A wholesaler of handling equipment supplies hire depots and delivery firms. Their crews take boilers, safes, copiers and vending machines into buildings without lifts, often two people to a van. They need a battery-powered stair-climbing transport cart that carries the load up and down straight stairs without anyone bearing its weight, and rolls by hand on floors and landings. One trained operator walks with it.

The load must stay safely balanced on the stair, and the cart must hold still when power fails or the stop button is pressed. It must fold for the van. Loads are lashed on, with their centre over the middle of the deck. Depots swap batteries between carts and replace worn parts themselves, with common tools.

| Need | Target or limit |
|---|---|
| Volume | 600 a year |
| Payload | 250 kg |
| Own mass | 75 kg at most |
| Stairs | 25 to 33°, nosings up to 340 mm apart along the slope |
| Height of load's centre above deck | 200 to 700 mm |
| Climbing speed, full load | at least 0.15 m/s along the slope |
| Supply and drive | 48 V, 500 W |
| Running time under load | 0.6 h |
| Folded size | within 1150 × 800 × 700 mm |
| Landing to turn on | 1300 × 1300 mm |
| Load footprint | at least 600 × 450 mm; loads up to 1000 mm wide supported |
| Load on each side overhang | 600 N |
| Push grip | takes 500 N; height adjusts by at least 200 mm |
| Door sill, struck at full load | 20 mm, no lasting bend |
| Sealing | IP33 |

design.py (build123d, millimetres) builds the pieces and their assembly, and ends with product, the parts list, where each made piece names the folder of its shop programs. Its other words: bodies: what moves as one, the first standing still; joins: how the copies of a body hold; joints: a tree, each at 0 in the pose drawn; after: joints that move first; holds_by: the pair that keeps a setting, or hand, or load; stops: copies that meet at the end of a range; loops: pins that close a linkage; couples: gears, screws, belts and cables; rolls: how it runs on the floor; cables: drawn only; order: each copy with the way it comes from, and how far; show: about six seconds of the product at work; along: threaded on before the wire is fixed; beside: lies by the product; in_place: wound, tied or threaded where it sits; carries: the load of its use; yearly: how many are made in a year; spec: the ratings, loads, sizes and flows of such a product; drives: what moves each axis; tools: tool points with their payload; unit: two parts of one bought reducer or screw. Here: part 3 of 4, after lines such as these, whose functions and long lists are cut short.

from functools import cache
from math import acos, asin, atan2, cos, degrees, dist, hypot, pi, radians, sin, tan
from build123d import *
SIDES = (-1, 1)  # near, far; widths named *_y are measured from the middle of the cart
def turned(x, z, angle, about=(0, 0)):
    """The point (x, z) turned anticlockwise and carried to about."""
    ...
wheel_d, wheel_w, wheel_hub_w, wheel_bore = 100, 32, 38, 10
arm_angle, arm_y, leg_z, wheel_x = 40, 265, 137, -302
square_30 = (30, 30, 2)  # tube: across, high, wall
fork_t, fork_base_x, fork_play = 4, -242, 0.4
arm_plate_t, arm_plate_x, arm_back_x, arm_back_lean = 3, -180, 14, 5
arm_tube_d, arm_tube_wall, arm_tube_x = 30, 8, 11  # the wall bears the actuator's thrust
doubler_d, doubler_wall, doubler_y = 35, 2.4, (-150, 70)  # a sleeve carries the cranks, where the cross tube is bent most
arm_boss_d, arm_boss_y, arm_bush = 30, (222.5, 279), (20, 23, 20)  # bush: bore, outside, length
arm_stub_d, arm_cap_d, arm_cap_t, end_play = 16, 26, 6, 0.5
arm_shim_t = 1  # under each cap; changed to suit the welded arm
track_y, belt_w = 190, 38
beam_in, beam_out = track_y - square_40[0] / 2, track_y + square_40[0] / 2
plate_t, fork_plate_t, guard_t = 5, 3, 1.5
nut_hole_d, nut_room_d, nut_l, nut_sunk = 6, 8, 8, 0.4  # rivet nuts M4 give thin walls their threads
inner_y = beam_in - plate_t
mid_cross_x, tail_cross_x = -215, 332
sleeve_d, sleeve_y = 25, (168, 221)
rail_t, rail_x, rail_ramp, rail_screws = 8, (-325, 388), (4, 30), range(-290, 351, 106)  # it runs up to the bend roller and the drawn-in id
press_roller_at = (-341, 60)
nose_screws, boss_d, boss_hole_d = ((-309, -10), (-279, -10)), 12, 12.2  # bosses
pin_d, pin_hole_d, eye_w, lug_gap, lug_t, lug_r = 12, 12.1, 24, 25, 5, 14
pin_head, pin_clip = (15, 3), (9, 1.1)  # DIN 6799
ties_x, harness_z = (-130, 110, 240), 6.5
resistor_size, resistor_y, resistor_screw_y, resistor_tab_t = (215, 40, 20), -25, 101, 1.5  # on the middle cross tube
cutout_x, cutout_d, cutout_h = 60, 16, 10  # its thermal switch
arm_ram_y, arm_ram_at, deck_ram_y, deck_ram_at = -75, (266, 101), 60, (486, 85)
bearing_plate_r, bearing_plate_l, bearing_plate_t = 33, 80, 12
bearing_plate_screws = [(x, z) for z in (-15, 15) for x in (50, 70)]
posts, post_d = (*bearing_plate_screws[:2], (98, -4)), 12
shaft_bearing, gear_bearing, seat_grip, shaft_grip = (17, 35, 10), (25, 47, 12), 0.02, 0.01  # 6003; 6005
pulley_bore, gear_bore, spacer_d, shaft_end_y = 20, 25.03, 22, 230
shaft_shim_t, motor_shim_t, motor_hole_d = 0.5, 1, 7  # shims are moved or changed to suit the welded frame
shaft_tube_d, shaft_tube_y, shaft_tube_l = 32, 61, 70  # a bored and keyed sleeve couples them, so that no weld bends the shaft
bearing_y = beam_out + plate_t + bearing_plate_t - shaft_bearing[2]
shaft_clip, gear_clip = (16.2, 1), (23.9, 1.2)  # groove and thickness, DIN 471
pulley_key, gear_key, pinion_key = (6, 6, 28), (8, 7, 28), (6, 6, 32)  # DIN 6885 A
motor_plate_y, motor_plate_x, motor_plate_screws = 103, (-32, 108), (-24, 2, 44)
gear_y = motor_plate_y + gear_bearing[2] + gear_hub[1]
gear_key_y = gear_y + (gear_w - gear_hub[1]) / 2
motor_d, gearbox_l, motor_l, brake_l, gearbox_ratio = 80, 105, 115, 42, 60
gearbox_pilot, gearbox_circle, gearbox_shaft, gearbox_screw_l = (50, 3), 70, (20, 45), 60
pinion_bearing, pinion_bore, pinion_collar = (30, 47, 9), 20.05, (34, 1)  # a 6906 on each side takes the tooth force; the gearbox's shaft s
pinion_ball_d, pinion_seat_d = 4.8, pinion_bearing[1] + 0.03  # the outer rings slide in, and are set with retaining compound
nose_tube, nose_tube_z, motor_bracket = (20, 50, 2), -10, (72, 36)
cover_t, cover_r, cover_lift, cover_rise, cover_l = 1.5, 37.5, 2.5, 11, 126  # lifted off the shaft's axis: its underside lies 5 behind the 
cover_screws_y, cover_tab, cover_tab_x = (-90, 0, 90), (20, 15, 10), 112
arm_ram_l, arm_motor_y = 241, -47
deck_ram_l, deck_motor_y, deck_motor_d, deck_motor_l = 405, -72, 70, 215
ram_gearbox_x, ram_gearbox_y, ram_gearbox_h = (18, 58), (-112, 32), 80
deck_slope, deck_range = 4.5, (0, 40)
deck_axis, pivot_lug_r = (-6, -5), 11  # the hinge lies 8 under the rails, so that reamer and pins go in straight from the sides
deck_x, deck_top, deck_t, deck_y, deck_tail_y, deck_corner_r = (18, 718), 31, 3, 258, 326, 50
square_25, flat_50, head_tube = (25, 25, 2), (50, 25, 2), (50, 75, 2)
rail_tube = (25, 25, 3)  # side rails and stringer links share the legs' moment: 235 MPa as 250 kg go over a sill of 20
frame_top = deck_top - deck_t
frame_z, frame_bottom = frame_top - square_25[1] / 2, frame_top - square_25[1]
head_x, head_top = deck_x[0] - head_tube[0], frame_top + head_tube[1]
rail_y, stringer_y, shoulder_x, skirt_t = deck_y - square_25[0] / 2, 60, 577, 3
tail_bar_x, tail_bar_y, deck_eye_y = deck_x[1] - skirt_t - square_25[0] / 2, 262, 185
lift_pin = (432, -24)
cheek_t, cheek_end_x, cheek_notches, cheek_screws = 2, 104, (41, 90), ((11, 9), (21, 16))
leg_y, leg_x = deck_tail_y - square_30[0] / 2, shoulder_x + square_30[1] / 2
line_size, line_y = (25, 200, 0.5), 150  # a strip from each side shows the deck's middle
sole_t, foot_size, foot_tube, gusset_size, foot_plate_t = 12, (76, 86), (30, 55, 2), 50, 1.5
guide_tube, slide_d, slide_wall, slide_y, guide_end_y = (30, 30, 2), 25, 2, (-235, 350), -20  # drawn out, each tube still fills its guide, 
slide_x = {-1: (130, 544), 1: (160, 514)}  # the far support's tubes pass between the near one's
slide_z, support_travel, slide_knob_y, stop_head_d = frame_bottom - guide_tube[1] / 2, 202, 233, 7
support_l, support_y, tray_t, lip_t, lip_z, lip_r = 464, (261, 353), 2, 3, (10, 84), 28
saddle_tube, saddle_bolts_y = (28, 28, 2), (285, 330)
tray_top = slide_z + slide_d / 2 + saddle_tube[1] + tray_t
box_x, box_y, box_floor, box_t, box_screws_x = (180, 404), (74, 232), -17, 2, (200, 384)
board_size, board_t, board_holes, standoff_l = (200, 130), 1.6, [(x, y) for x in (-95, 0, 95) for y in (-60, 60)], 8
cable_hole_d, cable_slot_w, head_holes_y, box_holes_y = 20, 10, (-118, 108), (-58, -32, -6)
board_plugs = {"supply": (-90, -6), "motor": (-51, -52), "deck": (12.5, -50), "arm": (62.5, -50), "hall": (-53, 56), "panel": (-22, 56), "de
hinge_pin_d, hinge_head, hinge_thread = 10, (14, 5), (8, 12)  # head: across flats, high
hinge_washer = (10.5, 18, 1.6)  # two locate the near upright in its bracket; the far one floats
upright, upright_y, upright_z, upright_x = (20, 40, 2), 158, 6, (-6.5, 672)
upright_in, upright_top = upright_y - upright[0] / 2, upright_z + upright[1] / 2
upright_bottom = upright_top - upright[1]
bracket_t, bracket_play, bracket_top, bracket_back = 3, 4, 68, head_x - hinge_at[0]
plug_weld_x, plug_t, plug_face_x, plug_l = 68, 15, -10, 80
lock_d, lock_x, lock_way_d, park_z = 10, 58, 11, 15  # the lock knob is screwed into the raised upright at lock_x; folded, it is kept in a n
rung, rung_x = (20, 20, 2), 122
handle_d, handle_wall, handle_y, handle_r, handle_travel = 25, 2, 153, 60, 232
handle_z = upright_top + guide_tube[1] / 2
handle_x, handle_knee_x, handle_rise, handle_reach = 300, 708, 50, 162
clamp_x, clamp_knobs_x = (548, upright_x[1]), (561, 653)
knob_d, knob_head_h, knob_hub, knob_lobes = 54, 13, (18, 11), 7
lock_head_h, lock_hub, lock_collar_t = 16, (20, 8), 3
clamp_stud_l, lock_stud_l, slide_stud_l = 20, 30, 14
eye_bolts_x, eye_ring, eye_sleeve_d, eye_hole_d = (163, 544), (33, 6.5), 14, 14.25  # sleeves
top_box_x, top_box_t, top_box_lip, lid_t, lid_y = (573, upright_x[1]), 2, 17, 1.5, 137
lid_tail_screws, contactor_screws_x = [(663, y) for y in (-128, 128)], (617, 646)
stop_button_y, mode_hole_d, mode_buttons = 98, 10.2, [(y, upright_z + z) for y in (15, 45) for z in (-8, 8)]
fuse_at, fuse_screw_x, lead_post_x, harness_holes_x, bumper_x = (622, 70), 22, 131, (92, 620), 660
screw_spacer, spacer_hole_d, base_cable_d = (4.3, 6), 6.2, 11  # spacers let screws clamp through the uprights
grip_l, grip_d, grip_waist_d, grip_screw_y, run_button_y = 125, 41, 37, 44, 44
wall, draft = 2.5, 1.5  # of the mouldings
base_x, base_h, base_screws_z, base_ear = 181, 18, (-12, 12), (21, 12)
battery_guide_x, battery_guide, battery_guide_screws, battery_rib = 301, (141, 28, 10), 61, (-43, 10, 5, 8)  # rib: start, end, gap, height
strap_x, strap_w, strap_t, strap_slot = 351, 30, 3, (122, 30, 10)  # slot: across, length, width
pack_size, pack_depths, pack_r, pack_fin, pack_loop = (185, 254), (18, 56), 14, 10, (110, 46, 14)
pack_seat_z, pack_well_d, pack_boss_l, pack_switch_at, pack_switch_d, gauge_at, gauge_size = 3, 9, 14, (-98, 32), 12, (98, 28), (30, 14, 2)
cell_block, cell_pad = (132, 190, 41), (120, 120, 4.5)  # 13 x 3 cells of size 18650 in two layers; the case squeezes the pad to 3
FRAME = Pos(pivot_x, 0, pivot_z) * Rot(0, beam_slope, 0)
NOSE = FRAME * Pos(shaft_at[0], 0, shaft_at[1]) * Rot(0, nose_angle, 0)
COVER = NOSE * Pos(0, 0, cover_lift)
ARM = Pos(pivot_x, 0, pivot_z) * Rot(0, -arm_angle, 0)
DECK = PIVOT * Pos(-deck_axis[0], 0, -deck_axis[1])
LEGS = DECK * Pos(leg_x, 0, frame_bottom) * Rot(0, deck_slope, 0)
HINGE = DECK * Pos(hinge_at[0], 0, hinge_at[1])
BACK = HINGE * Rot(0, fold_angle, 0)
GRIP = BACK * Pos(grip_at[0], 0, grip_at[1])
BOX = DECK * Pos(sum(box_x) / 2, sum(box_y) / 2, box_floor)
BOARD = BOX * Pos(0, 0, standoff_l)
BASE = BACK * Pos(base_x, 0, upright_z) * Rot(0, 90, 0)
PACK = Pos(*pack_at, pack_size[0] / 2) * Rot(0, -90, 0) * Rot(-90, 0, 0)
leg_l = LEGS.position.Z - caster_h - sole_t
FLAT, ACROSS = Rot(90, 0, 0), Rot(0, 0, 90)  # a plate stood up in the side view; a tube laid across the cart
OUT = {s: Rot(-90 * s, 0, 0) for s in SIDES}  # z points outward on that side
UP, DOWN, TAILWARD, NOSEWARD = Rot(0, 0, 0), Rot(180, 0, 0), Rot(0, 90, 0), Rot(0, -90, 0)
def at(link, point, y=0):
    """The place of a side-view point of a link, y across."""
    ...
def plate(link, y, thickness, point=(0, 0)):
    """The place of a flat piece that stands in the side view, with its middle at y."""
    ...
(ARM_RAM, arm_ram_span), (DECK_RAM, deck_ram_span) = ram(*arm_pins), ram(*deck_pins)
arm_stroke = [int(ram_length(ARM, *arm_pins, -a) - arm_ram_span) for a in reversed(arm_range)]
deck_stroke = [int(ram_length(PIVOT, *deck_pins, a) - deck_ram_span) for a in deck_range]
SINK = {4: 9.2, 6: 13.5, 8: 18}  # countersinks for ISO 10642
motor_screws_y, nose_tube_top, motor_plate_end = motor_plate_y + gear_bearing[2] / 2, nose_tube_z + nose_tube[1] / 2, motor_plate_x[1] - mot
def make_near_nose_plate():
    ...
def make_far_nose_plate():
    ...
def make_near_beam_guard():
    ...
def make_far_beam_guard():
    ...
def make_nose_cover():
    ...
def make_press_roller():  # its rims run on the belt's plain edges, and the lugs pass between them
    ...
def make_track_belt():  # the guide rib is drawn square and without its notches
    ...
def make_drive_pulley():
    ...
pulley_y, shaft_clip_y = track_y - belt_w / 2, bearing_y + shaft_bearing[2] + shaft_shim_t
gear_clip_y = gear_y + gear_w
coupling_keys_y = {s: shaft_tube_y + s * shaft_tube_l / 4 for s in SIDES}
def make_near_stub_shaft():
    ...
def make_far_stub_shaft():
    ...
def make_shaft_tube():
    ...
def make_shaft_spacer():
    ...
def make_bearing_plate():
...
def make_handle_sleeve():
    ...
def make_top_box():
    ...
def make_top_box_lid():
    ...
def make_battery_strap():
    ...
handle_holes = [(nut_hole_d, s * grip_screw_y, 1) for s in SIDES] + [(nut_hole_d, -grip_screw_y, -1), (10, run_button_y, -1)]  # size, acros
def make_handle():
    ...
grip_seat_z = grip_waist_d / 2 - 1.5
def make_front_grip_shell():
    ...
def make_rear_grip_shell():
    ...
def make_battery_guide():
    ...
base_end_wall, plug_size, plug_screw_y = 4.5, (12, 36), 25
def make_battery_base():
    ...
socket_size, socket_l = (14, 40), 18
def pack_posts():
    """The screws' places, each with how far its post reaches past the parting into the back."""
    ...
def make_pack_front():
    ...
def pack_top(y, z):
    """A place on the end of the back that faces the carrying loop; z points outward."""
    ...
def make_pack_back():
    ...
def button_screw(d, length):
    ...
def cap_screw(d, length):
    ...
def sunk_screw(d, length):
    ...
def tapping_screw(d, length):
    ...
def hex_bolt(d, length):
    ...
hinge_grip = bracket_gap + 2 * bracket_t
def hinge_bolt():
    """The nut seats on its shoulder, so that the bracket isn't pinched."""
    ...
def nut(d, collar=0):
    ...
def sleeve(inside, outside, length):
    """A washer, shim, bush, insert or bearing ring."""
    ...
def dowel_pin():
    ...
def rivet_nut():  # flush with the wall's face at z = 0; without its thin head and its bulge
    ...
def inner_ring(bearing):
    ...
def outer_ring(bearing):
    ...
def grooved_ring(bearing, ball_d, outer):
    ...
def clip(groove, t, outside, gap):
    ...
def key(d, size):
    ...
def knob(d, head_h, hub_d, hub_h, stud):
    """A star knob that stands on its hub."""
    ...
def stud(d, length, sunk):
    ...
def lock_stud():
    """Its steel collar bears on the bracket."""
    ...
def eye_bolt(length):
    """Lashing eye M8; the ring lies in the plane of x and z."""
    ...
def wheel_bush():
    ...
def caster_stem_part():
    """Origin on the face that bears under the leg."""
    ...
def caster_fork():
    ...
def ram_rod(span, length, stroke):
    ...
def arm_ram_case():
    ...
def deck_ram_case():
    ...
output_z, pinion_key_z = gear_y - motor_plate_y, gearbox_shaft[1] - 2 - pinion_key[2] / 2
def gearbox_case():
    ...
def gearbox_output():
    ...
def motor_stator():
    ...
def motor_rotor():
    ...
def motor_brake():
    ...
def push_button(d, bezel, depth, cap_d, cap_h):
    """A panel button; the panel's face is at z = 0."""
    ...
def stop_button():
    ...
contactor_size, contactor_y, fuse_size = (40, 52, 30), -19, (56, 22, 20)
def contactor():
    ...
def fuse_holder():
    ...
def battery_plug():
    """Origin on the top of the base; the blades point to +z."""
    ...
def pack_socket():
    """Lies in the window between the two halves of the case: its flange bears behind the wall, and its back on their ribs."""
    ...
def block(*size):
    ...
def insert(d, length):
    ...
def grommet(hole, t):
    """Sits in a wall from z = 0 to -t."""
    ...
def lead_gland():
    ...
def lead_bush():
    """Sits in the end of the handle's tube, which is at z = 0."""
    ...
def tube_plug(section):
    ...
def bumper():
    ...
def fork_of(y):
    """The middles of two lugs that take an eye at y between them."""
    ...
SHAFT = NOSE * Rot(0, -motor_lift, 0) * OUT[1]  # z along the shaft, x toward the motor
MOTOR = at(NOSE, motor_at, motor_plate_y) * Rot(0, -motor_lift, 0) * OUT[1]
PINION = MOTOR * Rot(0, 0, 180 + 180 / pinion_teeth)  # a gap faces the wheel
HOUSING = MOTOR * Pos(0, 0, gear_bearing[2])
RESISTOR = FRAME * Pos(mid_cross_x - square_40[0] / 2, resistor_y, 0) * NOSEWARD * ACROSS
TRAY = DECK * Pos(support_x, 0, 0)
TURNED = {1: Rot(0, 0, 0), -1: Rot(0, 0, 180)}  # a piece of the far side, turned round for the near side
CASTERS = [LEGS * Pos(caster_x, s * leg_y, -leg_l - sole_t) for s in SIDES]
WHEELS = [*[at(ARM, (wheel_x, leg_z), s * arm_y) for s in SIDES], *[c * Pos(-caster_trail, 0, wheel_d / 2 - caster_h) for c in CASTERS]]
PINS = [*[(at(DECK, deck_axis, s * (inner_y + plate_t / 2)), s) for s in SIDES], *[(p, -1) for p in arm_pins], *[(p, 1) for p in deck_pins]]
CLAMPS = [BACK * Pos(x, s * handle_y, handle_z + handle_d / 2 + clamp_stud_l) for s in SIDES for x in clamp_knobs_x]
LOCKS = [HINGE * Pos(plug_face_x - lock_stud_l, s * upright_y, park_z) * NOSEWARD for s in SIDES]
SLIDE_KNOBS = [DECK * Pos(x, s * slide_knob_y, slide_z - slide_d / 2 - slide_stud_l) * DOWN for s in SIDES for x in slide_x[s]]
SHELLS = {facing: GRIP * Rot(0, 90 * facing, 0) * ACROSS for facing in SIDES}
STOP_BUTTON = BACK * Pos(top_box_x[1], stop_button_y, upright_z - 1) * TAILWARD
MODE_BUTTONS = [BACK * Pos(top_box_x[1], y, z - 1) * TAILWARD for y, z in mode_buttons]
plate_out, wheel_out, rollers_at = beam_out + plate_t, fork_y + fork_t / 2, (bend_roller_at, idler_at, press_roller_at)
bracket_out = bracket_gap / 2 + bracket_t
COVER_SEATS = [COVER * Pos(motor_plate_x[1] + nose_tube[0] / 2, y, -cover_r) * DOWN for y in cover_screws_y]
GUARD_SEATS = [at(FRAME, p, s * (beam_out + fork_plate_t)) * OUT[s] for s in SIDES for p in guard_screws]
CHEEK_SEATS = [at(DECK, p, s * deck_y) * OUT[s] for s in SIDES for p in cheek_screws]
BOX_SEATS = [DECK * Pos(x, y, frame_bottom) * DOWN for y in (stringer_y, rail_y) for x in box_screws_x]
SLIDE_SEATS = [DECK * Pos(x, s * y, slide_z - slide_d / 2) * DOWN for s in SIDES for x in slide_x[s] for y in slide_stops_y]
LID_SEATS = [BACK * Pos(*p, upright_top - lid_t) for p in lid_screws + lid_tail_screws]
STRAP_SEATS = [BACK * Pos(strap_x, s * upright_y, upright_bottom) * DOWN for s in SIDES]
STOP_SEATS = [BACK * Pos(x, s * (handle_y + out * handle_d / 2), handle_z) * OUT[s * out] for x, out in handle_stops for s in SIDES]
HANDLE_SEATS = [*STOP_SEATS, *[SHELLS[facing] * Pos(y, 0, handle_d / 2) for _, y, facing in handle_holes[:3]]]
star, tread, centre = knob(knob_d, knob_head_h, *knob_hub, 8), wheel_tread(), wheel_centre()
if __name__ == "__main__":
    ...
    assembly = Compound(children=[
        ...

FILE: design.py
        *[plate(FRAME, s * track_y, belt_w, press_roller_at) * make_press_roller() for s in SIDES],  # Press roller
        *[at(FRAME, press_roller_at, s * y) * OUT[s * e] * button_screw(8, 16) for s in SIDES for y, e in ((inner_y, -1), (plate_out, 1))],  # Press axle screw
        *[plate(FRAME, s * track_y, belt_w) * make_track_belt() for s in SIDES],  # Track belt
        plate(FRAME, -beam_out - plate_t / 2, plate_t) * make_near_nose_plate(),  # Near nose plate-1
        plate(FRAME, beam_out + plate_t / 2, plate_t) * make_far_nose_plate(),  # Far nose plate-1
        *[at(FRAME, p, s * plate_out) * OUT[s] * button_screw(6, 16) for s in SIDES for p in nose_screws],  # Nose plate screw
        *[at(NOSE, posts[2], s * plate_out) * OUT[s] * button_screw(6, 16) for s in SIDES],  # Outer post screw
        *[NOSE * Pos(0, s * plate_out, 0) * OUT[s] * make_bearing_plate() for s in SIDES],  # Bearing plate
        *[at(NOSE, p, s * (plate_out + bearing_plate_t)) * OUT[s] * sunk_screw(6, 30) for s in SIDES for p in bearing_plate_screws[:2]],  # Long bearing plate screw
        *[at(NOSE, p, s * (plate_out + bearing_plate_t + 1.12 * 5 - SINK[6] / 2)) * OUT[s] * sunk_screw(5, 16) for s in SIDES for p in bearing_plate_screws[2:]],  # Short bearing plate screw
        *[NOSE * Pos(0, s * bearing_y, 0) * OUT[s] * inner_ring(shaft_bearing) for s in SIDES],  # Shaft bearing inner ring
        *[NOSE * Pos(0, s * bearing_y, 0) * OUT[s] * outer_ring(shaft_bearing) for s in SIDES],  # Shaft bearing outer ring
        *[NOSE * Pos(0, s * y, 0) * OUT[-s] * sleeve(shaft_bearing[0] + 0.1, spacer_d, shaft_shim_t) for y in (bearing_y, shaft_clip_y) for s in SIDES],  # Shaft shim
        *[NOSE * Pos(0, s * shaft_clip_y, 0) * OUT[s] * Rot(0, 0, 54 * s) * clip(*shaft_clip, 21, 3) for s in SIDES],  # Shaft circlip
        *[NOSE * Pos(0, s * (pulley_y + belt_w), 0) * OUT[s] * make_shaft_spacer() for s in SIDES],  # Shaft spacer
        SHAFT * make_near_stub_shaft(),  # Near stub shaft-1
        SHAFT * Pos(0, 0, shaft_tube_y - shaft_tube_l / 2) * make_shaft_tube(),  # Shaft tube-1
        SHAFT * make_far_stub_shaft(),  # Far stub shaft-1
        *[SHAFT * Pos(0, 0, coupling_keys_y[s]) * key(pulley_bore, pulley_key) for s in SIDES],  # Coupling key
        *[SHAFT * Pos(0, 0, s * track_y - belt_w / 2) * make_drive_pulley() for s in SIDES],  # Drive pulley
        *[SHAFT * Pos(0, 0, s * track_y) * key(pulley_bore, pulley_key) for s in SIDES],  # Pulley key
        SHAFT * Pos(0, 0, gear_key_y) * key(gear_bearing[0], gear_key),  # Gear key-1
        SHAFT * Pos(0, 0, gear_y) * make_gear_wheel(),  # Gear wheel-1
        SHAFT * Pos(0, 0, gear_clip_y) * clip(*gear_clip, 30, 4),  # Gear circlip-1
        SHAFT * Pos(0, 0, motor_plate_y) * inner_ring(gear_bearing),  # Gear bearing inner ring-1
        SHAFT * Pos(0, 0, motor_plate_y) * outer_ring(gear_bearing),  # Gear bearing outer ring-1
        plate(NOSE, motor_screws_y, gear_bearing[2]) * make_motor_plate(),  # Motor plate-1
        *[NOSE * Pos(motor_plate_end, motor_screws_y, z) * TAILWARD * sleeve(6.1, 12, motor_shim_t) for z in motor_plate_screws],  # Motor plate shim
        *[NOSE * Pos(motor_plate_x[1] + t, motor_screws_y, z) * TAILWARD * cap_screw(6, 16) for z, t in zip(motor_plate_screws, (nose_tube[2], nose_tube[2], plate_t))],  # Motor plate screw with thread lock
        MOTOR * gearbox_case(),  # Gearbox case-1
        PINION * gearbox_output(),  # Gearbox output-1
        MOTOR * motor_stator(),  # Motor stator-1
        MOTOR * motor_rotor(),  # Motor rotor-1
        MOTOR * motor_brake(),  # Motor brake-1
        PINION * Pos(0, 0, pinion_key_z) * key(gearbox_shaft[0], pinion_key),  # Pinion key-1
        PINION * Pos(0, 0, output_z) * make_pinion(),  # Pinion-1
        *[PINION * Pos(0, 0, output_z + z) * grooved_ring(pinion_bearing, pinion_ball_d, False) for z in pinion_seats],  # Pinion bearing inner ring
        *[PINION * Pos(0, 0, output_z + z) * grooved_ring(pinion_bearing, pinion_ball_d, True) for z in pinion_seats],  # Pinion bearing outer ring
        HOUSING * make_pinion_housing(),  # Pinion housing-1
        *[MOTOR * Pos(*p, 0) * dowel_pin() for p in housing_dowels],  # Housing dowel
        *[HOUSING * Pos(*p, housing_rim) * cap_screw(6, gearbox_screw_l) for p in gearbox_taps],  # Gearbox screw
        COVER * FLAT * make_nose_cover(),  # Nose cover-1
        *[p * rivet_nut() for p in COVER_SEATS],  # Cover rivet nut
        *[p * Pos(0, 0, cover_t) * button_screw(4, 10) for p in COVER_SEATS],  # Cover screw
        *[COVER * Rot(0, -cover_rise, 0) * Pos(cover_tab_x, s * (inner_y - cover_tab[1] / 2), cover_r + cover_t) * button_screw(4, 10) for s in SIDES],  # Cover screw
        FRAME * Pos(0, -track_y, 0) * make_near_beam_guard(),  # Near beam guard-1
        FRAME * Pos(0, track_y, 0) * make_far_beam_guard(),  # Far beam guard-1
        *[p * rivet_nut() for p in GUARD_SEATS],  # Guard rivet nut
        *[p * Pos(0, 0, guard_t) * button_screw(4, 10) for p in GUARD_SEATS],  # Guard screw

        *[ARM * Pos(0, s * arm_y, leg_z) * make_arm_leg() for s in SIDES],  # Arm leg
        *[plate(ARM, s * (arm_in - arm_plate_t / 2), arm_plate_t) * make_arm_inner_plate() for s in SIDES],  # Arm inner plate
        ARM * Pos(0, -arm_out, 0) * make_near_arm_plate(),  # Near arm plate-1
        ARM * Pos(0, arm_out, 0) * make_far_arm_plate(),  # Far arm plate-1
        *[ARM * Pos(arm_back_x, s * arm_y, 0) * Rot(0, arm_back_lean - 90, 0) * Pos(0, 0, arm_plate_t / 2) * (UP if s > 0 else DOWN) * make_arm_back_strip() for s in SIDES],  # Arm back strip
        *[w * flip * make_fork_cheek() for w in WHEELS[:2] for flip in (DOWN, UP)],  # Fork cheek
        at(ARM, (arm_tube_x, leg_z)) * FLAT * make_arm_cross_tube(),  # Arm cross tube-1
        at(ARM, (arm_tube_x, leg_z), doubler_y[0]) * OUT[1] * make_arm_doubler(),  # Arm doubler-1
        *[plate(ARM, y, lug_t) * make_arm_crank() for y in fork_of(arm_ram_y)],  # Arm crank
        *[ARM * Pos(0, s * arm_boss_y[0], 0) * OUT[s] * make_arm_boss() for s in SIDES],  # Arm boss
        *[ARM * Pos(0, s * y, 0) * OUT[s] * sleeve(*arm_bush) for s in SIDES for y in (arm_boss_y[0], arm_boss_y[1] - arm_bush[2])],  # Arm bush
        *[FRAME * Pos(0, s * sleeve_y[1], 0) * OUT[s] * make_arm_axle() for s in SIDES],  # Arm axle
        *[FRAME * Pos(0, s * sleeve_y[0], 0) * OUT[-s] * sleeve(8.4, 24, 2) for s in SIDES],  # Arm axle washer
        *[FRAME * Pos(0, s * (sleeve_y[0] - 2), 0) * OUT[-s] * hex_bolt(8, 16) for s in SIDES],  # Arm axle bolt
        *[FRAME * Pos(0, s * arm_cap_y, 0) * OUT[-s] * sleeve(arm_bush[0] + 0.1, 28, arm_shim_t) for s in SIDES],  # Arm shim
        *[FRAME * Pos(0, s * arm_cap_y, 0) * OUT[s] * make_arm_cap() for s in SIDES],  # Arm cap
        *[FRAME * Pos(0, s * (arm_cap_y + arm_cap_t), 0) * OUT[s] * sunk_screw(8, 20) for s in SIDES],  # Arm cap screw
        *[w * FLAT * tread for w in WHEELS[:2]],  # Wheel tread
        *[w * FLAT * centre for w in WHEELS[:2]],  # Wheel centre
        *[plate(w, 0, wheel_hub_w + fork_play) * wheel_bush() for w in WHEELS[:2]],  # Wheel bush
        *[w * Pos(0, s * wheel_out, 0) * OUT[s] * hex_bolt(10, 60) for w, s in zip(WHEELS, SIDES)],  # Wheel bolt
        *[w * Pos(0, -s * wheel_out, 0) * OUT[-s] * nut(10, 3) for w, s in zip(WHEELS, SIDES)],  # Wheel nut
        ARM_RAM * arm_ram_case(),  # Arm actuator case-1
        ARM_RAM * ram_rod(arm_ram_span, arm_ram_l, arm_stroke),  # Arm actuator rod-1
        DECK_RAM * deck_ram_case(),  # Deck actuator case-1
        DECK_RAM * ram_rod(deck_ram_span, deck_ram_l, deck_stroke),  # Deck actuator rod-1
        *[p * OUT[s] * Pos(0, 0, lug_gap / 2 + lug_t) * make_clevis_pin() for p, s in PINS],  # Clevis pin
        *[p * OUT[-s] * Pos(0, 0, pin_grip - lug_gap / 2 - lug_t + 0.1) * clip(*pin_clip, 18.5, 7.6) for p, s in PINS],  # Pin clip

        *[DECK * Pos(0, s * rail_y, frame_z) * make_side_rail() for s in SIDES],  # Side rail
        *[DECK * Pos(0, s * stringer_y, frame_z) * make_stringer() for s in SIDES],  # Stringer
        *[DECK * Pos(0, s * stringer_y, frame_z) * make_stringer_link() for s in SIDES],  # Stringer link
        DECK * Pos(head_x + head_tube[0] / 2, 0, frame_top + head_tube[1] / 2) * ACROSS * make_head_tube(),  # Head tube-1
        DECK * Pos(lift_pin[0], 0, frame_z) * ACROSS * make_lift_beam(),  # Lift beam-1
        DECK * Pos(shoulder_x + flat_50[0] / 2, 0, frame_z) * ACROSS * make_leg_beam(),  # Leg beam-1
        *[DECK * Pos(shoulder_x + flat_50[0], s * rail_y, frame_z) * make_tail_link() for s in SIDES],  # Tail link
        DECK * Pos(tail_bar_x, 0, frame_z) * ACROSS * make_tail_bar(),  # Tail bar-1
        *[DECK * Pos(tail_bar_x, s * deck_eye_y, frame_z) * TAILWARD * make_deck_eye_sleeve() for s in SIDES],  # Deck eye sleeve
        DECK * Pos(shoulder_x, 0, frame_z) * make_deck_skirt(),  # Deck skirt-1
        *[plate(DECK, y, lug_t, deck_axis) * make_pivot_lug() for s in SIDES for y in fork_of(s * (inner_y + plate_t / 2))],  # Pivot lug
        *[plate(DECK, y, lug_t, lift_pin) * make_lift_lug() for y in fork_of(deck_ram_y)],  # Lift lug
        *[LEGS * Pos(0, s * leg_y, -leg_l) * NOSEWARD * make_deck_leg() for s in SIDES],  # Deck leg
        *[LEGS * Pos(-square_30[1] / 2 - foot_size[0], s * leg_y, -leg_l) * Rot(0, -foot_slope, 0) * Pos(0, 0, -foot_tube[1] / 2) * make_leg_foot() for s in SIDES],  # Leg foot
        *[c * Pos(0, 0, sole_t / 2) * make_leg_sole() for c in CASTERS],  # Leg sole
        *[plate(LEGS, s * (deck_tail_y + foot_plate_t / 2), foot_plate_t, (0, -leg_l)) * make_foot_plate() for s in SIDES],  # Foot plate
        *[plate(LEGS, s * (deck_tail_y - skirt_t / 2), skirt_t, (square_30[1] / 2, square_30[1] / 2 * tan(radians(deck_slope)))) * make_leg_gusset() for s in SIDES],  # Leg gusset

        *[DECK * Pos(x, 0, slide_z) * Rot(0, 0, 90 * s) * make_slide_guide() for s in SIDES for x in slide_x[s]],  # Slide guide
        *[DECK * Pos(x, s * slide_knob_y, slide_z - guide_tube[1] / 2) * DOWN * nut(6) for s in SIDES for x in slide_x[s]],  # Guide weld nut
        *[plate(HINGE, s * upright_y + e * (bracket_gap + bracket_t) / 2, bracket_t) * make_hinge_cheek() for s in SIDES for e in SIDES],  # Hinge cheek
        *[HINGE * Pos(bracket_back + bracket_t, s * upright_y, 0) * NOSEWARD * make_hinge_back() for s in SIDES],  # Hinge back
        *[HINGE * Pos(bracket_back, s * upright_y, park_z) * NOSEWARD * nut(lock_d) for s in SIDES],  # Bracket weld nut
        *[DECK * Pos(head_x, s * rail_y, frame_z) * NOSEWARD * tube_plug(rail_tube) for s in SIDES],  # Rail plug
        *[DECK * Pos(head_x, s * stringer_y, frame_z) * NOSEWARD * tube_plug(square_25) for s in SIDES],  # Stringer plug
        *[DECK * Pos(tail_bar_x, s * tail_bar_y, frame_z) * OUT[s] * tube_plug(square_25) for s in SIDES],  # Tail bar plug
        DECK * Pos(0, 0, frame_top) * make_deck_plate(),  # Deck plate-1
        *[DECK * Pos(sum(deck_x) / 2, s * line_y, deck_top) * block(*line_size) for s in SIDES],  # Middle line
        *[plate(DECK, s * (deck_y + cheek_t / 2), cheek_t) * make_head_cheek() for s in SIDES],  # Head cheek
        *[p * rivet_nut() for p in CHEEK_SEATS],  # Cheek rivet nut
        *[p * Pos(0, 0, cheek_t) * button_screw(4, 10) for p in CHEEK_SEATS],  # Cheek screw
        *[DECK * Pos(deck_x[1], s * deck_eye_y, frame_z) * TAILWARD * ACROSS * eye_bolt(40) for s in SIDES],  # Deck eye
        *[DECK * Pos(tail_bar_x - square_25[0] / 2, s * deck_eye_y, frame_z) * NOSEWARD * nut(8, 2.4) for s in SIDES],  # Deck eye nut
        *[c * caster_stem_part() for c in CASTERS],  # Caster stem
        *[c * caster_fork() for c in CASTERS],  # Caster fork
        *[w * FLAT * tread for w in WHEELS[2:]],  # Caster tread
        *[w * FLAT * centre for w in WHEELS[2:]],  # Caster centre
        BOX * make_controller_box(),  # Controller box-1
        *[BOX * Pos(*p, 0) * sleeve(3, 4.2, standoff_l) for p in board_holes],  # Board standoff
        BOARD * make_controller_board(),  # Controller board-1
        *[BOARD * Pos(*p, board_t) * button_screw(3, 6) for p in board_holes],  # Board screw
        *[p * rivet_nut() for p in BOX_SEATS],  # Box rivet nut
        *[p * Pos(0, 0, box_t) * button_screw(4, 10) for p in BOX_SEATS],  # Box screw
        *[DECK * Pos(box_x[0], sum(box_y) / 2 + y, box_floor + box_hole_z) * NOSEWARD * grommet(cable_hole_d, 2) for y in box_holes_y],  # Grommet
        DECK * Pos(head_x + head_tube[0] / 2, head_holes_y[0], head_top) * grommet(cable_hole_d, 2),  # Grommet-4
        DECK * Pos(head_x + head_tube[0] / 2, head_holes_y[1], frame_top) * DOWN * grommet(cable_hole_d, 2),  # Grommet-5
        BACK * Pos(harness_holes_x[0], -upright_in, upright_z) * OUT[1] * grommet(cable_hole_d, 2),  # Grommet-6
        *[BACK * Pos(harness_holes_x[1], s * upright_in, upright_z) * OUT[-s] * grommet(cable_hole_d, upright[2]) for s in SIDES],  # Top box grommet
        BACK * Pos(base_screws_x, upright_in - base_end_wall, upright_z) * OUT[-1] * grommet(base_cable_d, base_end_wall + upright[2]),  # Base grommet-1

        *[TRAY * TURNED[s] * Pos(0, 0, tray_top) * make_support_tray() for s in SIDES],  # Support tray
        *[plate(TRAY, s * (support_y[1] - lip_t / 2), lip_t) * make_support_lip() for s in SIDES],  # Support lip
        *[DECK * Pos(x, 0, tray_top - tray_t - saddle_tube[1] / 2) * Rot(0, 0, 90 * s) * make_support_saddle() for s in SIDES for x in slide_x[s]],  # Support saddle
        *[DECK * Pos(x, 0, slide_z) * Rot(0, 0, 90 * s) * make_slide_tube() for s in SIDES for x in slide_x[s]],  # Slide tube
        *[DECK * Pos(x, s * y, tray_top) * button_screw(6, 65) for s in SIDES for x in slide_x[s] for y in saddle_bolts_y],  # Saddle bolt
        *[DECK * Pos(x, s * y, slide_z - slide_d / 2) * DOWN * nut(6, 1.8) for s in SIDES for x in slide_x[s] for y in saddle_bolts_y],  # Saddle nut
        *[p * Pos(0, 0, -nut_sunk) * rivet_nut() for p in SLIDE_SEATS],  # Slide rivet nut
        *[p * cap_screw(4, 8) for p in SLIDE_SEATS],  # Slide stop screw
        *[p * knob(24, 8, 11, 5, 6) for p in SLIDE_KNOBS],  # Slide knob
        *[p * stud(6, slide_stud_l, 5) for p in SLIDE_KNOBS],  # Slide knob stud

        BACK * Pos(0, -upright_y, upright_z) * make_near_upright(),  # Near upright-1
        BACK * Pos(0, upright_y, upright_z) * make_far_upright(),  # Far upright-1
        *[BACK * Pos(x, s * upright_y, upright_z) * FLAT * make_eye_sleeve() for s in SIDES for x in eye_bolts_x],  # Eye sleeve
        *[plate(BACK, s * upright_y, plug_t) * make_hinge_plug() for s in SIDES],  # Hinge plug
        BACK * Pos(rung_x, 0, upright_top - rung[1] / 2) * ACROSS * make_rung(),  # Rung-1
        *[BACK * Pos(clamp_x[0], s * handle_y, handle_z) * make_handle_sleeve() for s in SIDES],  # Handle sleeve
        *[BACK * Pos(x, s * handle_y, handle_z + guide_tube[1] / 2) * nut(8) for s in SIDES for x in clamp_knobs_x],  # Sleeve weld nut
        BACK * make_top_box(),  # Top box-1
        BACK * Pos(0, 0, upright_top - lid_t) * make_top_box_lid(),  # Top box lid-1
        *[p * rivet_nut() for p in LID_SEATS],  # Lid rivet nut
        *[p * Pos(0, 0, lid_t) * button_screw(4, 10) for p in LID_SEATS],  # Lid screw
        BACK * Pos(sum(contactor_screws_x) / 2, 0, upright_top - lid_t) * contactor(),  # Contactor-1
        *[BACK * Pos(x, 0, upright_top) * button_screw(4, 10) for x in contactor_screws_x],  # Contactor screw
        BACK * Pos(*fuse_at, upright_bottom + top_box_t) * fuse_holder(),  # Fuse holder-1
        *[BACK * Pos(fuse_at[0] + s * fuse_screw_x, fuse_at[1], upright_bottom) * DOWN * button_screw(4, 12) for s in SIDES],  # Fuse holder screw
        *[BACK * Pos(fuse_at[0] + s * fuse_screw_x, fuse_at[1], upright_bottom + top_box_t + 4) * nut(4, 1.8) for s in SIDES],  # Fuse holder nut
        STOP_BUTTON * stop_button(),  # Emergency stop button-1
        STOP_BUTTON * Pos(0, 0, -top_box_t - 4) * sleeve(16, 21, 4),  # Stop button ring-1
        *[p * push_button(10, 12.5, 20, 8, 1.5) for p in MODE_BUTTONS],  # Mode button
        *[p * Pos(0, 0, -top_box_t - 3) * sleeve(10, 13.5, 3) for p in MODE_BUTTONS],  # Mode button ring
        *[BACK * Pos(upright_x[1], s * upright_y, upright_z) * TAILWARD * tube_plug(upright) for s in SIDES],  # Tube plug
        *[BACK * Pos(bumper_x, s * upright_y, upright_bottom) * bumper() for s in SIDES],  # Bumper
        BACK * Pos(lead_post_x, -upright_y, upright_top) * lead_gland(),  # Lead gland-1
        *[BACK * Pos(x, s * (upright_y + upright[0] / 2), upright_z) * OUT[s] * eye_bolt(30) for s in SIDES for x in eye_bolts_x],  # Backrest eye
        *[BACK * Pos(x, s * upright_in, upright_z) * OUT[-s] * nut(8, 2.4) for s in SIDES for x in eye_bolts_x],  # Backrest eye nut
        *[BACK * Pos(x, s * (upright_in + upright[2]), upright_z + z) * OUT[s] * sleeve(*screw_spacer, upright[0] - upright[2]) for s in SIDES for x, z in holder_screws],  # Screw spacer
        BASE * make_battery_base(),  # Battery base-1
        *[BACK * Pos(base_screws_x, s * (upright_in - 0.2), upright_z + z) * OUT[s] * insert(4, 4) for s in SIDES for z in base_screws_z],  # Base insert
        *[BACK * Pos(base_screws_x, s * (upright_y + upright[0] / 2), upright_z + z) * OUT[s] * button_screw(4, 25) for s in SIDES for z in base_screws_z],  # Base screw
        BASE * Pos(0, 0, base_h) * battery_plug(),  # Battery plug-1
        *[BASE * Pos(0, s * plug_screw_y, base_h - wall) * DOWN * button_screw(3, 6) for s in SIDES],  # Plug screw
        *[BACK * Pos(battery_guide_x, s * upright_in, upright_z) * OUT[-s] * make_battery_guide() for s in SIDES],  # Battery guide
        *[BACK * Pos(battery_guide_x + e * battery_guide_screws, s * (upright_y + upright[0] / 2), upright_z) * OUT[s] * tapping_screw(4.2, 30) for s in SIDES for e in SIDES],  # Guide screw
        BACK * Pos(strap_x, 0, upright_bottom - strap_t) * make_battery_strap(),  # Battery strap-1
        *[p * rivet_nut() for p in STRAP_SEATS],  # Strap rivet nut
        *[p * Pos(0, 0, strap_t) * button_screw(4, 10) for p in STRAP_SEATS],  # Strap screw
        *[HINGE * Pos(0, e * (upright[0] / 2 + 0.2) - upright_y, 0) * OUT[e] * sleeve(*hinge_washer) for e in SIDES],  # Hinge washer
        *[HINGE * Pos(0, s * (upright_y + bracket_out), 0) * OUT[s] * hinge_bolt() for s in SIDES],  # Hinge bolt
        *[HINGE * Pos(0, s * (upright_y + bracket_out - hinge_grip), 0) * OUT[-s] * nut(hinge_thread[0], 2.4) for s in SIDES],  # Hinge nut
        *[p * Pos(0, 0, lock_collar_t) * knob(knob_d, lock_head_h, *lock_hub, lock_d) for p in LOCKS],  # Lock knob
        *[p * lock_stud() for p in LOCKS],  # Lock knob stud
        BACK * make_handle(),  # Handle-1
        *[p * Pos(0, 0, -nut_sunk) * rivet_nut() for p in HANDLE_SEATS],  # Handle rivet nut
        *[p * cap_screw(4, 8) for p in STOP_SEATS],  # Handle stop screw
        BACK * Pos(handle_x, -handle_y, handle_z) * NOSEWARD * lead_bush(),  # Lead bush-1
        SHELLS[-1] * make_front_grip_shell(),  # Front grip shell-1
        SHELLS[1] * make_rear_grip_shell(),  # Rear grip shell-1
        *[SHELLS[facing] * Pos(y, 0, grip_seat_z) * button_screw(4, 12) for _, y, facing in handle_holes[:3]],  # Grip screw
        SHELLS[-1] * Pos(run_button_y, 0, grip_seat_z) * push_button(10, 14.8, 16, 14.6, 6),  # Run button-1
        *[p * star for p in CLAMPS],  # Clamp knob
        *[p * stud(8, clamp_stud_l, knob_hub[1]) for p in CLAMPS],  # Clamp knob stud

        PACK * DOWN * make_pack_front(),  # Pack front-1
        PACK * make_pack_back(),  # Pack back-1
        PACK * Pos(0, 0, wall - pack_depths[0]) * block(*cell_block),  # Battery cells-1
        PACK * Pos(0, 0, wall - pack_depths[0] + cell_block[2]) * block(*cell_pad),  # Cell pad-1
        PACK * Pos(-pack_size[0] / 2, 0, 0) * pack_socket(),  # Pack socket-1
        PACK * pack_top(*pack_switch_at) * push_button(pack_switch_d, 15, 14, 10, 1.5),  # Pack switch-1
        PACK * pack_top(*pack_switch_at) * Pos(0, 0, -wall - 3) * sleeve(pack_switch_d, 16, 3),  # Pack switch ring-1
        PACK * pack_top(*gauge_at) * block(*gauge_size),  # Charge gauge-1
        *[PACK * DOWN * Pos(*p, pack_seat_z - reach) * tapping_screw(3.5, 16) for p, reach in pack_posts()],  # Pack screw
    ])


# ======== Product

GREY, BLUE, RED, BLACK = "#3a3b3e paint", "#1f54a0 plastic", "#b8282e plastic", "#2a2a2c plastic"
TUBE_STEEL, SHEET_STEEL = "structural steel S355", "mild steel S235"


def made(material, finish, *names):
    return {name: {"folder": name.lower().replace(" ", "_"), "material": material, "finish": finish} for name in names}


def bought(what, *names, **words):
    return {name: {"bought": what, **words} for name in names}


def screws(what, *names):
    return bought(what, *names, finish="zinc steel")


def thread(male, d, pitch, start, end, x=0, y=0):
    return {"male": male, "d": d, "pitch": pitch, "from": [x, y, start], "to": [x, y, end]}


def of(name, *numbers):
    """The copies of a piece: those numbered, or the first so many if one number is given."""
    return [f"{name}-{k}" for k in (numbers if len(numbers) > 1 else range(1, numbers[0] + 1))]


def on(side, name, count=1):
    """The copies on one side, of a piece that has count on each."""
    return [f"{name}-{k + 1 + count * (side > 0)}" for k in range(count)]


def point(place, x=0, y=0, z=0):
    return [round(v, 3) for v in (place * Pos(x, y, z)).position]


def way(place, x=0, y=0, z=0):
    return [round(v, 5) for v in ((place * Pos(x, y, z)).position - place.position).normalized()]


def put(copies, source=None, travel=60):
    step = {"put": [copies] if isinstance(copies, str) else copies}
    return {**step, "from": source, "travel": travel} if source else step


def both(name, count=1, travel=60, outside=1):
    """Two steps that put a piece on from the near and the far side, or from between the sides."""
    return [put(on(s, name, count), [0, s * outside, 0], travel) for s in SIDES]


def group(name, steps, source=None, travel=60):
    return [{"group": name, "steps": steps}, put("@" + name, source, travel)]


def joined(how, first, *others):
    return [[first, other, how] for other in others]


def hinge(name, parent, place, axis=(0, 1, 0), **words):
    return {"name": name, "type": "hinge", "on": parent, "moves": name, "at": point(place), "axis": list(axis), **words}


def knob_joint(name, parent, place, pitch, turns, **words):
    return {"name": name, "type": "screw", "on": parent, "moves": name, "at": point(place), "axis": way(place, z=1), "pitch": pitch, "range": [0, 360 * turns], **words}


def cable(d, *stations):
    """stations: (body, link, x, y, z); the cable runs smoothly through them."""
    spots = [Vector(point(*s[1:])) for s in stations]
    ways = [(b - a).normalized() for a, b in zip(spots[:1] + spots, spots[1:] + spots[-1:])]
    return {"d": d, "finish": "black rubber", "through": [[s[0], [round(v, 1) for v in p], [round(v, 3) for v in w]] for s, p, w in zip(stations, spots, ways)]}


NAMED = {-1: "near", 1: "far"}
NEAR, FAR, ABOVE, BELOW = [0, -1, 0], [0, 1, 0], [0, 0, 1], [0, 0, -1]
frame_up, frame_down, frame_nose, frame_tail = way(FRAME, z=1), way(FRAME, z=-1), way(FRAME, -1), way(FRAME, 1)
deck_up, deck_down, deck_nose, deck_tail = way(DECK, z=1), way(DECK, z=-1), way(DECK, -1), way(DECK, 1)
back_up, back_down, back_root, back_end = way(BACK, z=1), way(BACK, z=-1), way(BACK, -1), way(BACK, 1)
press_roller_way = [round(v, 2) for v in (FRAME * Pos(-15, 0, 8)).position - FRAME.position]
pack_out = way(PACK * pack_top(0, 0), z=1)
lock_turns, clamp_turns, rail_count = 12, 1, len(rail_screws)
GEARMOTOR = "brushless planetary gearbox motor 48 V 500 W 3000 rpm, three stages 60:1, output 110 N m rated and 176 N m peak, 80 mm frame, Hall encoder, winding thermistor, 2 N m spring brake"
ARM_ACTUATOR = f"linear actuator 48 V 5 A 6000 N, {arm_stroke[1] - arm_stroke[0]} mm stroke, self-locking lead screw, Hall encoder, end switches, suppressed motor"
DECK_ACTUATOR = f"linear actuator 48 V 6 A 6000 N, {deck_stroke[1] - deck_stroke[0]} mm stroke, self-locking lead screw, Hall encoder, end switches, suppressed motor"
PINION_BEARING = "deep groove ball bearing 6906-2RS, 30 x 47 x 9, 7.2 kN"
WHEEL, CASTER = "wheel 100 x 32, polyurethane tread, ball bearing, 150 kg", "swivel caster 100 x 32, polyurethane tread, stem M12, 150 kg"
LOCK_KNOB, CLAMP_KNOB, SLIDE_KNOB = "star knob 54 with steel collar and stud M10x30", "star knob 54 with stud M8x20", "star knob 24 with stud M6x14"
STOP, MODE = "emergency stop button 16 mm, latching, 1 NC, 60 V 2 A", "push button 10 mm with ring lamp, 1 NO, 24 V 0.5 A"
PACK_SWITCH = "latching push switch 12 mm, on and off, 1 NO, 60 V 0.5 A"


def roller_steps(kind, first):
    """A roller is closed round its axle by its two bearings."""
    steps = []
    for s in SIDES:
        k = first + 2 * (s > 0)
        rings = [[f"Roller bearing inner ring-{n}", f"Roller bearing outer ring-{n}"] for n in (k, k + 1)]
        steps.append({"group": f"{NAMED[s]} {kind[0].lower()}", "steps": [put(on(s, kind[0])), put(rings[0], NEAR, 20), put(on(s, kind[1]), FAR, 70), put(rings[1], FAR, 30),
                                                                          put(f"Roller shim-{k}", NEAR, 20), put(f"Roller shim-{k + 1}", FAR, 20)]})
    return steps


def pinned(number, travel=45):
    place, side = PINS[number - 1]
    return [put(f"Clevis pin-{number}", [0, side, 0], travel), put(f"Pin clip-{number}", way(place, -1), 20)]


def beam_weldment(s):
    out, inside = [0, s, 0], [0, -s, 0]
    forks, blocks = on(s, "Tail fork", 2), on(s, "Tension block", 2)
    return [put(on(s, "Beam")), put(on(s, "Beam boss", 2), out), put(on(s, "Arm sleeve"), out), put(forks[0], inside), put(forks[1], out), put(blocks[0], inside), put(blocks[1], out), put(on(s, "Guard pad"), out),
            put(on(s, "Inner nose plate"), inside), put(on(s, "Nose hood"), out), put(on(s, "Pivot boss"), inside), put(on(s, "Cover tab"), inside)]


def arm_weldment(s):
    return [put(on(s, "Arm leg")), *[put(cheek, way(ARM, -1)) for cheek in on(s, "Fork cheek", 2)], put(on(s, "Arm inner plate"), [0, -s, 0]), put(on(s, "Arm boss"), [0, -s, 0], 70),
            put(on(s, "Arm back strip"), way(ARM, 1)), put(f"{NAMED[s].title()} arm plate-1", [0, s, 0])]


def support_steps(s):
    return [put(on(s, "Support tray")), put(on(s, "Support saddle", 2), deck_down), put(on(s, "Support lip"), [0, s, 0]), put(on(s, "Slide tube", 2), deck_down), put(on(s, "Slide rivet nut", 4), deck_down, 15),
            put(on(s, "Saddle bolt", 4), deck_up, 70), put(on(s, "Saddle nut", 4), deck_down, 20)]


frame_order = [
    put("Tail cross tube-1"), put("Arm ram lug-2", NEAR, 130), put("Arm ram lug-1", NEAR, 130), put("Deck ram lug-1", FAR, 140), put("Deck ram lug-2", FAR, 140),
    *group("near beam", beam_weldment(-1), NEAR), put(["Middle cross tube-1", "Nose cross tube-1"], FAR, 350), *group("far beam", beam_weldment(1), FAR), put("Motor bracket-1", way(NOSE, 1), 15)]
drive_order = [
    put("Motor plate-1"), put(["Gear bearing inner ring-1", "Gear bearing outer ring-1"], FAR, 20), put(of("Housing dowel", 2), FAR, 25),
    *group("shaft", [put("Far stub shaft-1"), put("Coupling key-2", way(SHAFT, 1), 10), put("Shaft tube-1", NEAR),
                     *group("near stub", [put("Near stub shaft-1"), put("Coupling key-1", way(SHAFT, 1), 10)], NEAR)], NEAR, 400),
    put("Gear key-1", way(SHAFT, 1), 8), put("Gear wheel-1", FAR, 120), put("Gear circlip-1", FAR, 90),
    *group("pinion", [put("Pinion-1"), *[put(on(s, "Pinion bearing inner ring") + on(s, "Pinion bearing outer ring"), [0, s, 0], 20) for s in SIDES]], FAR, 130), put("Pinion housing-1", FAR, 130),
    *group("gearmotor", [put(["Gearbox case-1", "Gearbox output-1", "Motor stator-1", "Motor rotor-1", "Motor brake-1"]), put("Pinion key-1", way(PINION, 1), 10)], NEAR, 400),
    put(of("Gearbox screw", 4), FAR, 80), put(of("Pulley key", 2), way(SHAFT, 1), 10), *both("Drive pulley", 1, 70)]
deck_order = [
    put("Lift beam-1"), put(of("Stringer", 2), deck_nose), put(of("Stringer link", 2), deck_tail), *both("Side rail"), put("Head tube-1", deck_up), put("Leg beam-1", deck_tail), put(of("Tail link", 2), deck_tail),
    put("Tail bar-1", deck_tail), put(of("Deck eye sleeve", 2), deck_tail, 35), put("Deck skirt-1", deck_tail, 160), put(of("Pivot lug", 4) + of("Lift lug", 2), deck_down), put(on(-1, "Slide guide", 2), deck_down), put(on(1, "Slide guide", 2), deck_down),
    put(of("Guide weld nut", 4), deck_down), put(of("Deck leg", 2), BELOW), put(of("Leg gusset", 2), BELOW), put(of("Leg sole", 2), BELOW), put(of("Leg foot", 2), [-0.7, 0, 0.7]), *both("Foot plate"),
    put(of("Hinge back", 2), deck_up), put(of("Hinge cheek", 4), deck_up), put(of("Bracket weld nut", 2), deck_nose)]
backrest_order = [
    put("Rung-1"), put("Near upright-1", NEAR), put("Top box-1", FAR), put("Far upright-1", FAR), put(of("Hinge plug", 2), back_root, 100), *both("Eye sleeve", 2, 30),
    put(of("Handle sleeve", 2), back_up), put(of("Sleeve weld nut", 4), back_up),
    put(of("Tube plug", 2), back_end), put(of("Bumper", 2), back_down), put("Grommet-6", FAR, 15), *both("Top box grommet", 1, 15, -1), put("Lead gland-1", back_up),
    put(of("Lid rivet nut", 5), back_up, 15), put(of("Strap rivet nut", 2), back_down, 15), *both("Screw spacer", 4, 25), *both("Backrest eye", 2), *both("Backrest eye nut", 2, 20, -1),
    *group("base", [put("Battery base-1"), *both("Base insert", 2, 15), put("Battery plug-1", back_end), put(of("Plug screw", 2), back_root)], back_up),
    *both("Base screw", 2), {"put": ["Base grommet-1"], "path": [[0, -14, 0], [30 * v for v in back_root]]},
    *both("Battery guide", 1, 30, -1), *both("Guide screw", 2), put("Battery strap-1", back_down), put(of("Strap screw", 2), back_down),
    put(["Emergency stop button-1", *of("Mode button", 4)], back_end), put(["Stop button ring-1", *of("Mode button ring", 4)], back_root, 35),
    put("Fuse holder-1", back_up), put(of("Fuse holder screw", 2), back_down), put(of("Fuse holder nut", 2), back_up),
    *group("lid", [put("Top box lid-1"), put("Contactor-1", back_down), put(of("Contactor screw", 2), back_up)], back_up), put(of("Lid screw", 5), back_up),
    *group("handle", [put("Handle-1"), put(of("Handle rivet nut", 1, 4), NEAR, 15), put(of("Handle rivet nut", 2, 3), FAR, 15), put(of("Handle rivet nut", 5, 6), back_end, 15), put("Handle rivet nut-7", back_root, 15),
                      put("Handle stop screw-3", FAR, 20), put("Handle stop screw-4", NEAR, 20), put("Lead bush-1", back_root, 20),
                      put("Front grip shell-1", back_root, 30), put("Rear grip shell-1", back_end, 30), put(of("Grip screw", 2), back_end, 20),
                      put(["Grip screw-3", "Run button-1"], back_root, 30)], back_end, 400),
    *both("Handle stop screw", 1, 20), put(of("Clamp knob", 4) + of("Clamp knob stud", 4), back_up)]

# Supply rails
#   48 V, 25 A peak: pack (13 cells, protection board, on-off switch, charge gauge) > blade plug > 30 A fuse > contactor > controller J1, cable 2 x 2.5 mm2; minus runs through unbroken.
#   Stop circuit, 48 V 0.5 A: 2 A fuse > stop button (normally closed) > J6 > J10 > the brake resistor's thermal switch (normally closed, cable 2 x 0.25 mm2) > J10 > precharge,
#   contactor coil (J6) and brake coil (J5). A stop, or a resistor at 150 C, thus cuts all three drives and the pack, and the brake falls in even while the motor is driven downhill.
#   The bus charges through a fusible 47 ohm (1.2 A, 0.4 s). The controller pulls the contactor in, through J6, only after that and a press on the set button, and drops it when the cart stands idle.
#   If the bus stays up while the stop circuit is dead, the contact has welded, and the controller refuses to run.
#   12 V 0.3 A for the gate drivers and Hall sensors, and 3.3 V 0.1 A for controller, gyroscope and mode lamps, are made on the board.
# Drivers and inputs
#   Track motor, 13 A rated and 19 A peak: three-phase bridge with a two-way current sensor, J2, cable 3 x 2.5 mm2. Its Hall sensors, thermistor and brake (48 V 0.4 A): J5, cable 8 x 0.14 mm2.
#   Brake resistor, 7 A: a chopper switches it in above 57 V, 2.4 V over a full pack, J9, cable 2 x 1 mm2. The bus is read to 0.3 V, through a 0.1 % divider against a 3.0 V reference.
#   From 54 V the chopper takes just the current that the motor returns, so that a full pack is neither charged nor drained. A full load returns 250 W of the 400 that it can take: 16 K a flight.
#   The controller adds up the resistor's heat, and starts no descent from a landing above 100 C. In mid-flight it still lets the cart down.
#   Deck actuator, 6 A, and arm actuator, 5 A: an H-bridge (J3, J4) and two Hall inputs (J7, J8) each, cables 2 x 1 and 4 x 0.14 mm2.
#   Four mode buttons, three lamps and the run button: J6, cable 14 x 0.14 mm2. The run button's lead is coiled inside the handle's near leg.
#   The tracks run only while its one contact is closed and the other open, so that a short or a break in that lead stops them.
# The leads are laid with their plugs on, and the split grommets go round them afterwards. In the controller box the cores run singly, without their sheath
def plug(name, high=14):
    return "deck", BOARD, *board_plugs[name], board_t + high


def over_board(name, *spots):
    """From a plug, under the deck plate and between the capacitors."""
    x, y = board_plugs[name]
    return plug(name), *(("deck", BOARD, *spot, box_hole_z - standoff_l + 3) for spot in ((x - 8, y), *spots))


def from_box(name, hole, y, *spots, z=0):
    """From a plug of the board out through a grommet of the box."""
    wall_x = (box_x[0] - box_x[1]) / 2
    return *over_board(name, *spots), *(("deck", BOARD, x, box_holes_y[hole] + y, box_hole_z - standoff_l + z) for x in (wall_x + 8, wall_x - 20))


def up_backrest(y, z):
    """Through the head tube, in a loop past the hinge, and up inside the near upright to the top box."""
    head, (low, high) = head_x + head_tube[0] / 2 + y, harness_holes_x
    return (("deck", DECK, 40, head_holes_y[1] + y, 8), ("deck", DECK, head + 12, head_holes_y[1], 10), ("deck", DECK, head, head_holes_y[1], frame_top), ("deck", DECK, head, head_holes_y[1] - 35, 62),
            ("deck", DECK, head, head_holes_y[0] + 35, 66), ("deck", DECK, head, head_holes_y[0], head_top), ("deck", DECK, head + 10, head_holes_y[0] + 12, head_top + 26),
            ("backrest", BACK, low - 25, -110, upright_z + z), ("backrest", BACK, low, -upright_in, upright_z + z / 3), ("backrest", BACK, low + 25, -upright_y, upright_z + z),
            ("backrest", BACK, eye_bolts_x[0], -upright_y, upright_z + z), ("backrest", BACK, base_screws_x, -upright_y, upright_z + 0.45 * z),
            *(("backrest", BACK, x, -upright_y - y, upright_z + z) for x in (230, 260, high - 60, high - 30)), ("backrest", BACK, high, -upright_in, upright_z + z / 3))


def past_pivot(y):
    """A loop from the deck to the frame, close to the deck's pivot."""
    return ("deck", DECK, 70, y, 10), ("deck", DECK, 25, y, -12)


def along_beam(y, z):
    tied = [("frame", FRAME, x, 10 - beam_in, z) for x in ties_x]
    return ("frame", FRAME, -325, y - 40, 75), ("frame", FRAME, -280, y - 70, 40), ("frame", FRAME, mid_cross_x, 0, 26), ("frame", FRAME, mid_cross_x + 25, -120, 26), *tied[:1], ("frame", FRAME, 0, -154, z + 4), *tied[1:]


def to_arm_ram(z):
    return (*past_pivot(136 + z), *along_beam(136 + z, harness_z + 2.5 + z), ("frame", FRAME, 290, -135, 22 + z), ("frame", FRAME, 300, -105 - z, 50), ("arm actuator", ARM_RAM, -8, -30 - z, 14),
            ("arm actuator", ARM_RAM, 20, arm_motor_y + 12 - z, 4))


def to_deck_ram(z):
    return (*past_pivot(124 + z), *along_beam(124 + z, harness_z - 6 + z), ("frame", FRAME, 292, -146, 18 + z), ("frame", FRAME, tail_cross_x, -132, 27 + z), ("frame", FRAME, 368, -100, 14 + z),
            ("frame", FRAME, 372, -10, 6 + z), ("frame", FRAME, 405, 32 - z, 12), *(("deck actuator", DECK_RAM, 38, -28 - z, ram_gearbox_h / 2 + k) for k in (20, 0)))


cables = [
    cable(7, ("backrest", BASE, 0, 10, base_h - 8), ("backrest", BASE, 0, 40, 7), ("backrest", BACK, base_screws_x, upright_in - 10, upright_z), ("backrest", BACK, base_screws_x + 4, upright_y - 3, upright_z),
          ("backrest", BACK, 225, upright_y, upright_z + 12), ("backrest", BACK, harness_holes_x[1] - 30, upright_y, upright_z + 12), ("backrest", BACK, harness_holes_x[1], upright_in, upright_z),
          ("backrest", BACK, fuse_at[0], fuse_at[1] + fuse_size[1] / 2, 0)),
    cable(7, ("backrest", BACK, fuse_at[0], fuse_at[1] - fuse_size[1] / 2, 0), ("backrest", BACK, fuse_at[0] + 2, contactor_y + contactor_size[1] / 2, 4)),
    cable(3, ("backrest", BACK, fuse_at[0] + 10, fuse_at[1] + 6, 8), ("backrest", BACK, 634, stop_button_y - 2, 14), ("backrest", STOP_BUTTON, -4, 0, -32)),
    cable(2, ("backrest", STOP_BUTTON, 4, -4, -32), ("backrest", BACK, 636, 70, 14), ("backrest", MODE_BUTTONS[3], 0, 0, -20)),  # the stop circuit joins the buttons' cable
    cable(2, ("backrest", BACK, 634, contactor_y + contactor_size[1] / 2, 16), ("backrest", BACK, 640, 28, 16), ("backrest", MODE_BUTTONS[3], 0, 0, -20)),  # and so do both leads of the coil
    cable(2, ("backrest", BACK, 640, contactor_y + contactor_size[1] / 2, 4), ("backrest", BACK, 643, 26, 2), ("backrest", MODE_BUTTONS[2], 0, 0, -20)),
    cable(7, *from_box("supply", 2, -3), *up_backrest(-3, 12), ("backrest", BACK, 626, -90, 8), ("backrest", BACK, 630, contactor_y - contactor_size[1] / 2, 8)),
    cable(5.5, *from_box("panel", 2, 4, (-85, 22)), *up_backrest(4, -12), ("backrest", BACK, 610, -80, -4), ("backrest", BACK, 606, 10, -6), ("backrest", BACK, 630, 36, -8), ("backrest", MODE_BUTTONS[2], 0, 0, -20)),
    *[cable(2, ("backrest", a, 0, 0, -20), ("backrest", b, 0, 0, -20)) for a, b in ((MODE_BUTTONS[2], MODE_BUTTONS[3]), (MODE_BUTTONS[3], MODE_BUTTONS[1]), (MODE_BUTTONS[1], MODE_BUTTONS[0]))],
    cable(7, *from_box("motor", 0, -3.5, z=-1.5), *past_pivot(100), ("frame", NOSE, 135, 40, 45), ("frame", NOSE, 112, -45, 28), ("frame", MOTOR, motor_d / 2, 0, -gearbox_l - 70)),
    cable(5, *from_box("hall", 0, 3.5, (-58, 20), (-58, -10), z=-2.5), *past_pivot(112), ("frame", NOSE, 140, 50, 50), ("frame", NOSE, 116, -75, 32), ("frame", MOTOR, motor_d / 2, 0, -gearbox_l - motor_l + 6)),
    cable(4, ("frame", MOTOR, motor_d / 2, 0, -gearbox_l - motor_l + 6), ("frame", MOTOR, motor_d / 2 + 6, 0, -gearbox_l - motor_l - 8), ("frame", MOTOR, motor_d / 2 - 3, 0, -gearbox_l - motor_l - 22)),
    cable(5, *from_box("resistor", 0, 1.5, (64, -12), (-10, -42), (-80, -46), z=4), *past_pivot(88), ("frame", FRAME, -325, 118, 62), ("frame", FRAME, -275, 126, 16),
          *(("frame", RESISTOR, resistor_size[0] / 2 + x, 0, 12) for x in (15, -15))),
    cable(3, *from_box("cutout", 2, 2.5, (-94, 24), z=5), *past_pivot(80), ("frame", FRAME, -325, 100, 58), ("frame", FRAME, -290, 75, 14),
          *(("frame", RESISTOR, cutout_x + x, 0, resistor_size[2] + cutout_h / 2) for x in (25, cutout_d / 2))),
    cable(5, *from_box("arm", 1, 3, (20, -28), (-60, -28), z=-2.5), *to_arm_ram(0)),
    cable(3, *from_box("arm hall", 1, 3, (36, 8), (20, -22), (-60, -24), z=3), *to_arm_ram(4)),
    cable(5, *from_box("deck", 1, -3, (-25, -36), (-60, -36), z=-2.5), *to_deck_ram(0)),
    cable(3, *from_box("deck hall", 1, -3, (22, 8), (8, -18), (-60, -19), z=3), *to_deck_ram(4)),
    cable(4, ("handle", SHELLS[-1], run_button_y - 6, 0, 3), ("handle", GRIP, 4, 0, 5), ("handle", GRIP, 0, -grip_screw_y, 6), ("handle", GRIP, 0, handle_r - handle_y, 0),
          ("handle", GRIP * Rot(0, -handle_rise, 0), *turned(handle_r, 0, -45, (-handle_r, handle_r - handle_y)), 0), ("handle", GRIP * Rot(0, -handle_rise, 0), -handle_r, -handle_y, 0), ("handle", GRIP * Rot(0, -handle_rise, 0), 28 - handle_reach, -handle_y, 0), ("handle", BACK, handle_knee_x - 28, -handle_y, handle_z),
          ("handle", BACK, handle_x, -handle_y + 2, handle_z), ("backrest", BACK, lead_post_x + 25, -upright_y, upright_top + 20), ("backrest", BACK, lead_post_x, -upright_y, upright_top + 9),
          ("backrest", BACK, lead_post_x, -upright_y, upright_top - 4), ("backrest", BACK, lead_post_x + 15, -upright_y + 5, upright_z), ("backrest", BACK, eye_bolts_x[0], -upright_y + 5, upright_z - 12),
          ("backrest", BACK, base_screws_x, -upright_y + 5, upright_z - 4), ("backrest", BACK, 230, -upright_y + 5, upright_z - 12), ("backrest", BACK, harness_holes_x[1] - 25, -upright_y + 5, upright_z - 12),
          ("backrest", BACK, harness_holes_x[1] + 4, -upright_in, upright_z - 5), ("backrest", BACK, 645, -60, -8), ("backrest", BACK, 640, 0, -8.5), ("backrest", MODE_BUTTONS[0], 0, 0, -20)),
    cable(5, ("frame", PACK, socket_l - pack_size[0] / 2, 0, 0), ("frame", PACK, -cell_block[0] / 2, 0, 0)),
    *[cable(1.5, ("frame", PACK * pack_top(y + e, z), 0, 0, start), ("frame", PACK, 78, 0.92 * y + e, z - 8), ("frame", PACK, cell_block[0] / 2, 0.88 * y + e, 16))
      for (y, z), start in ((pack_switch_at, -14), (gauge_at, 0)) for e in SIDES],
]

product = {
    "name": "Tracked stair-climbing transport cart",
    "yearly": 600,
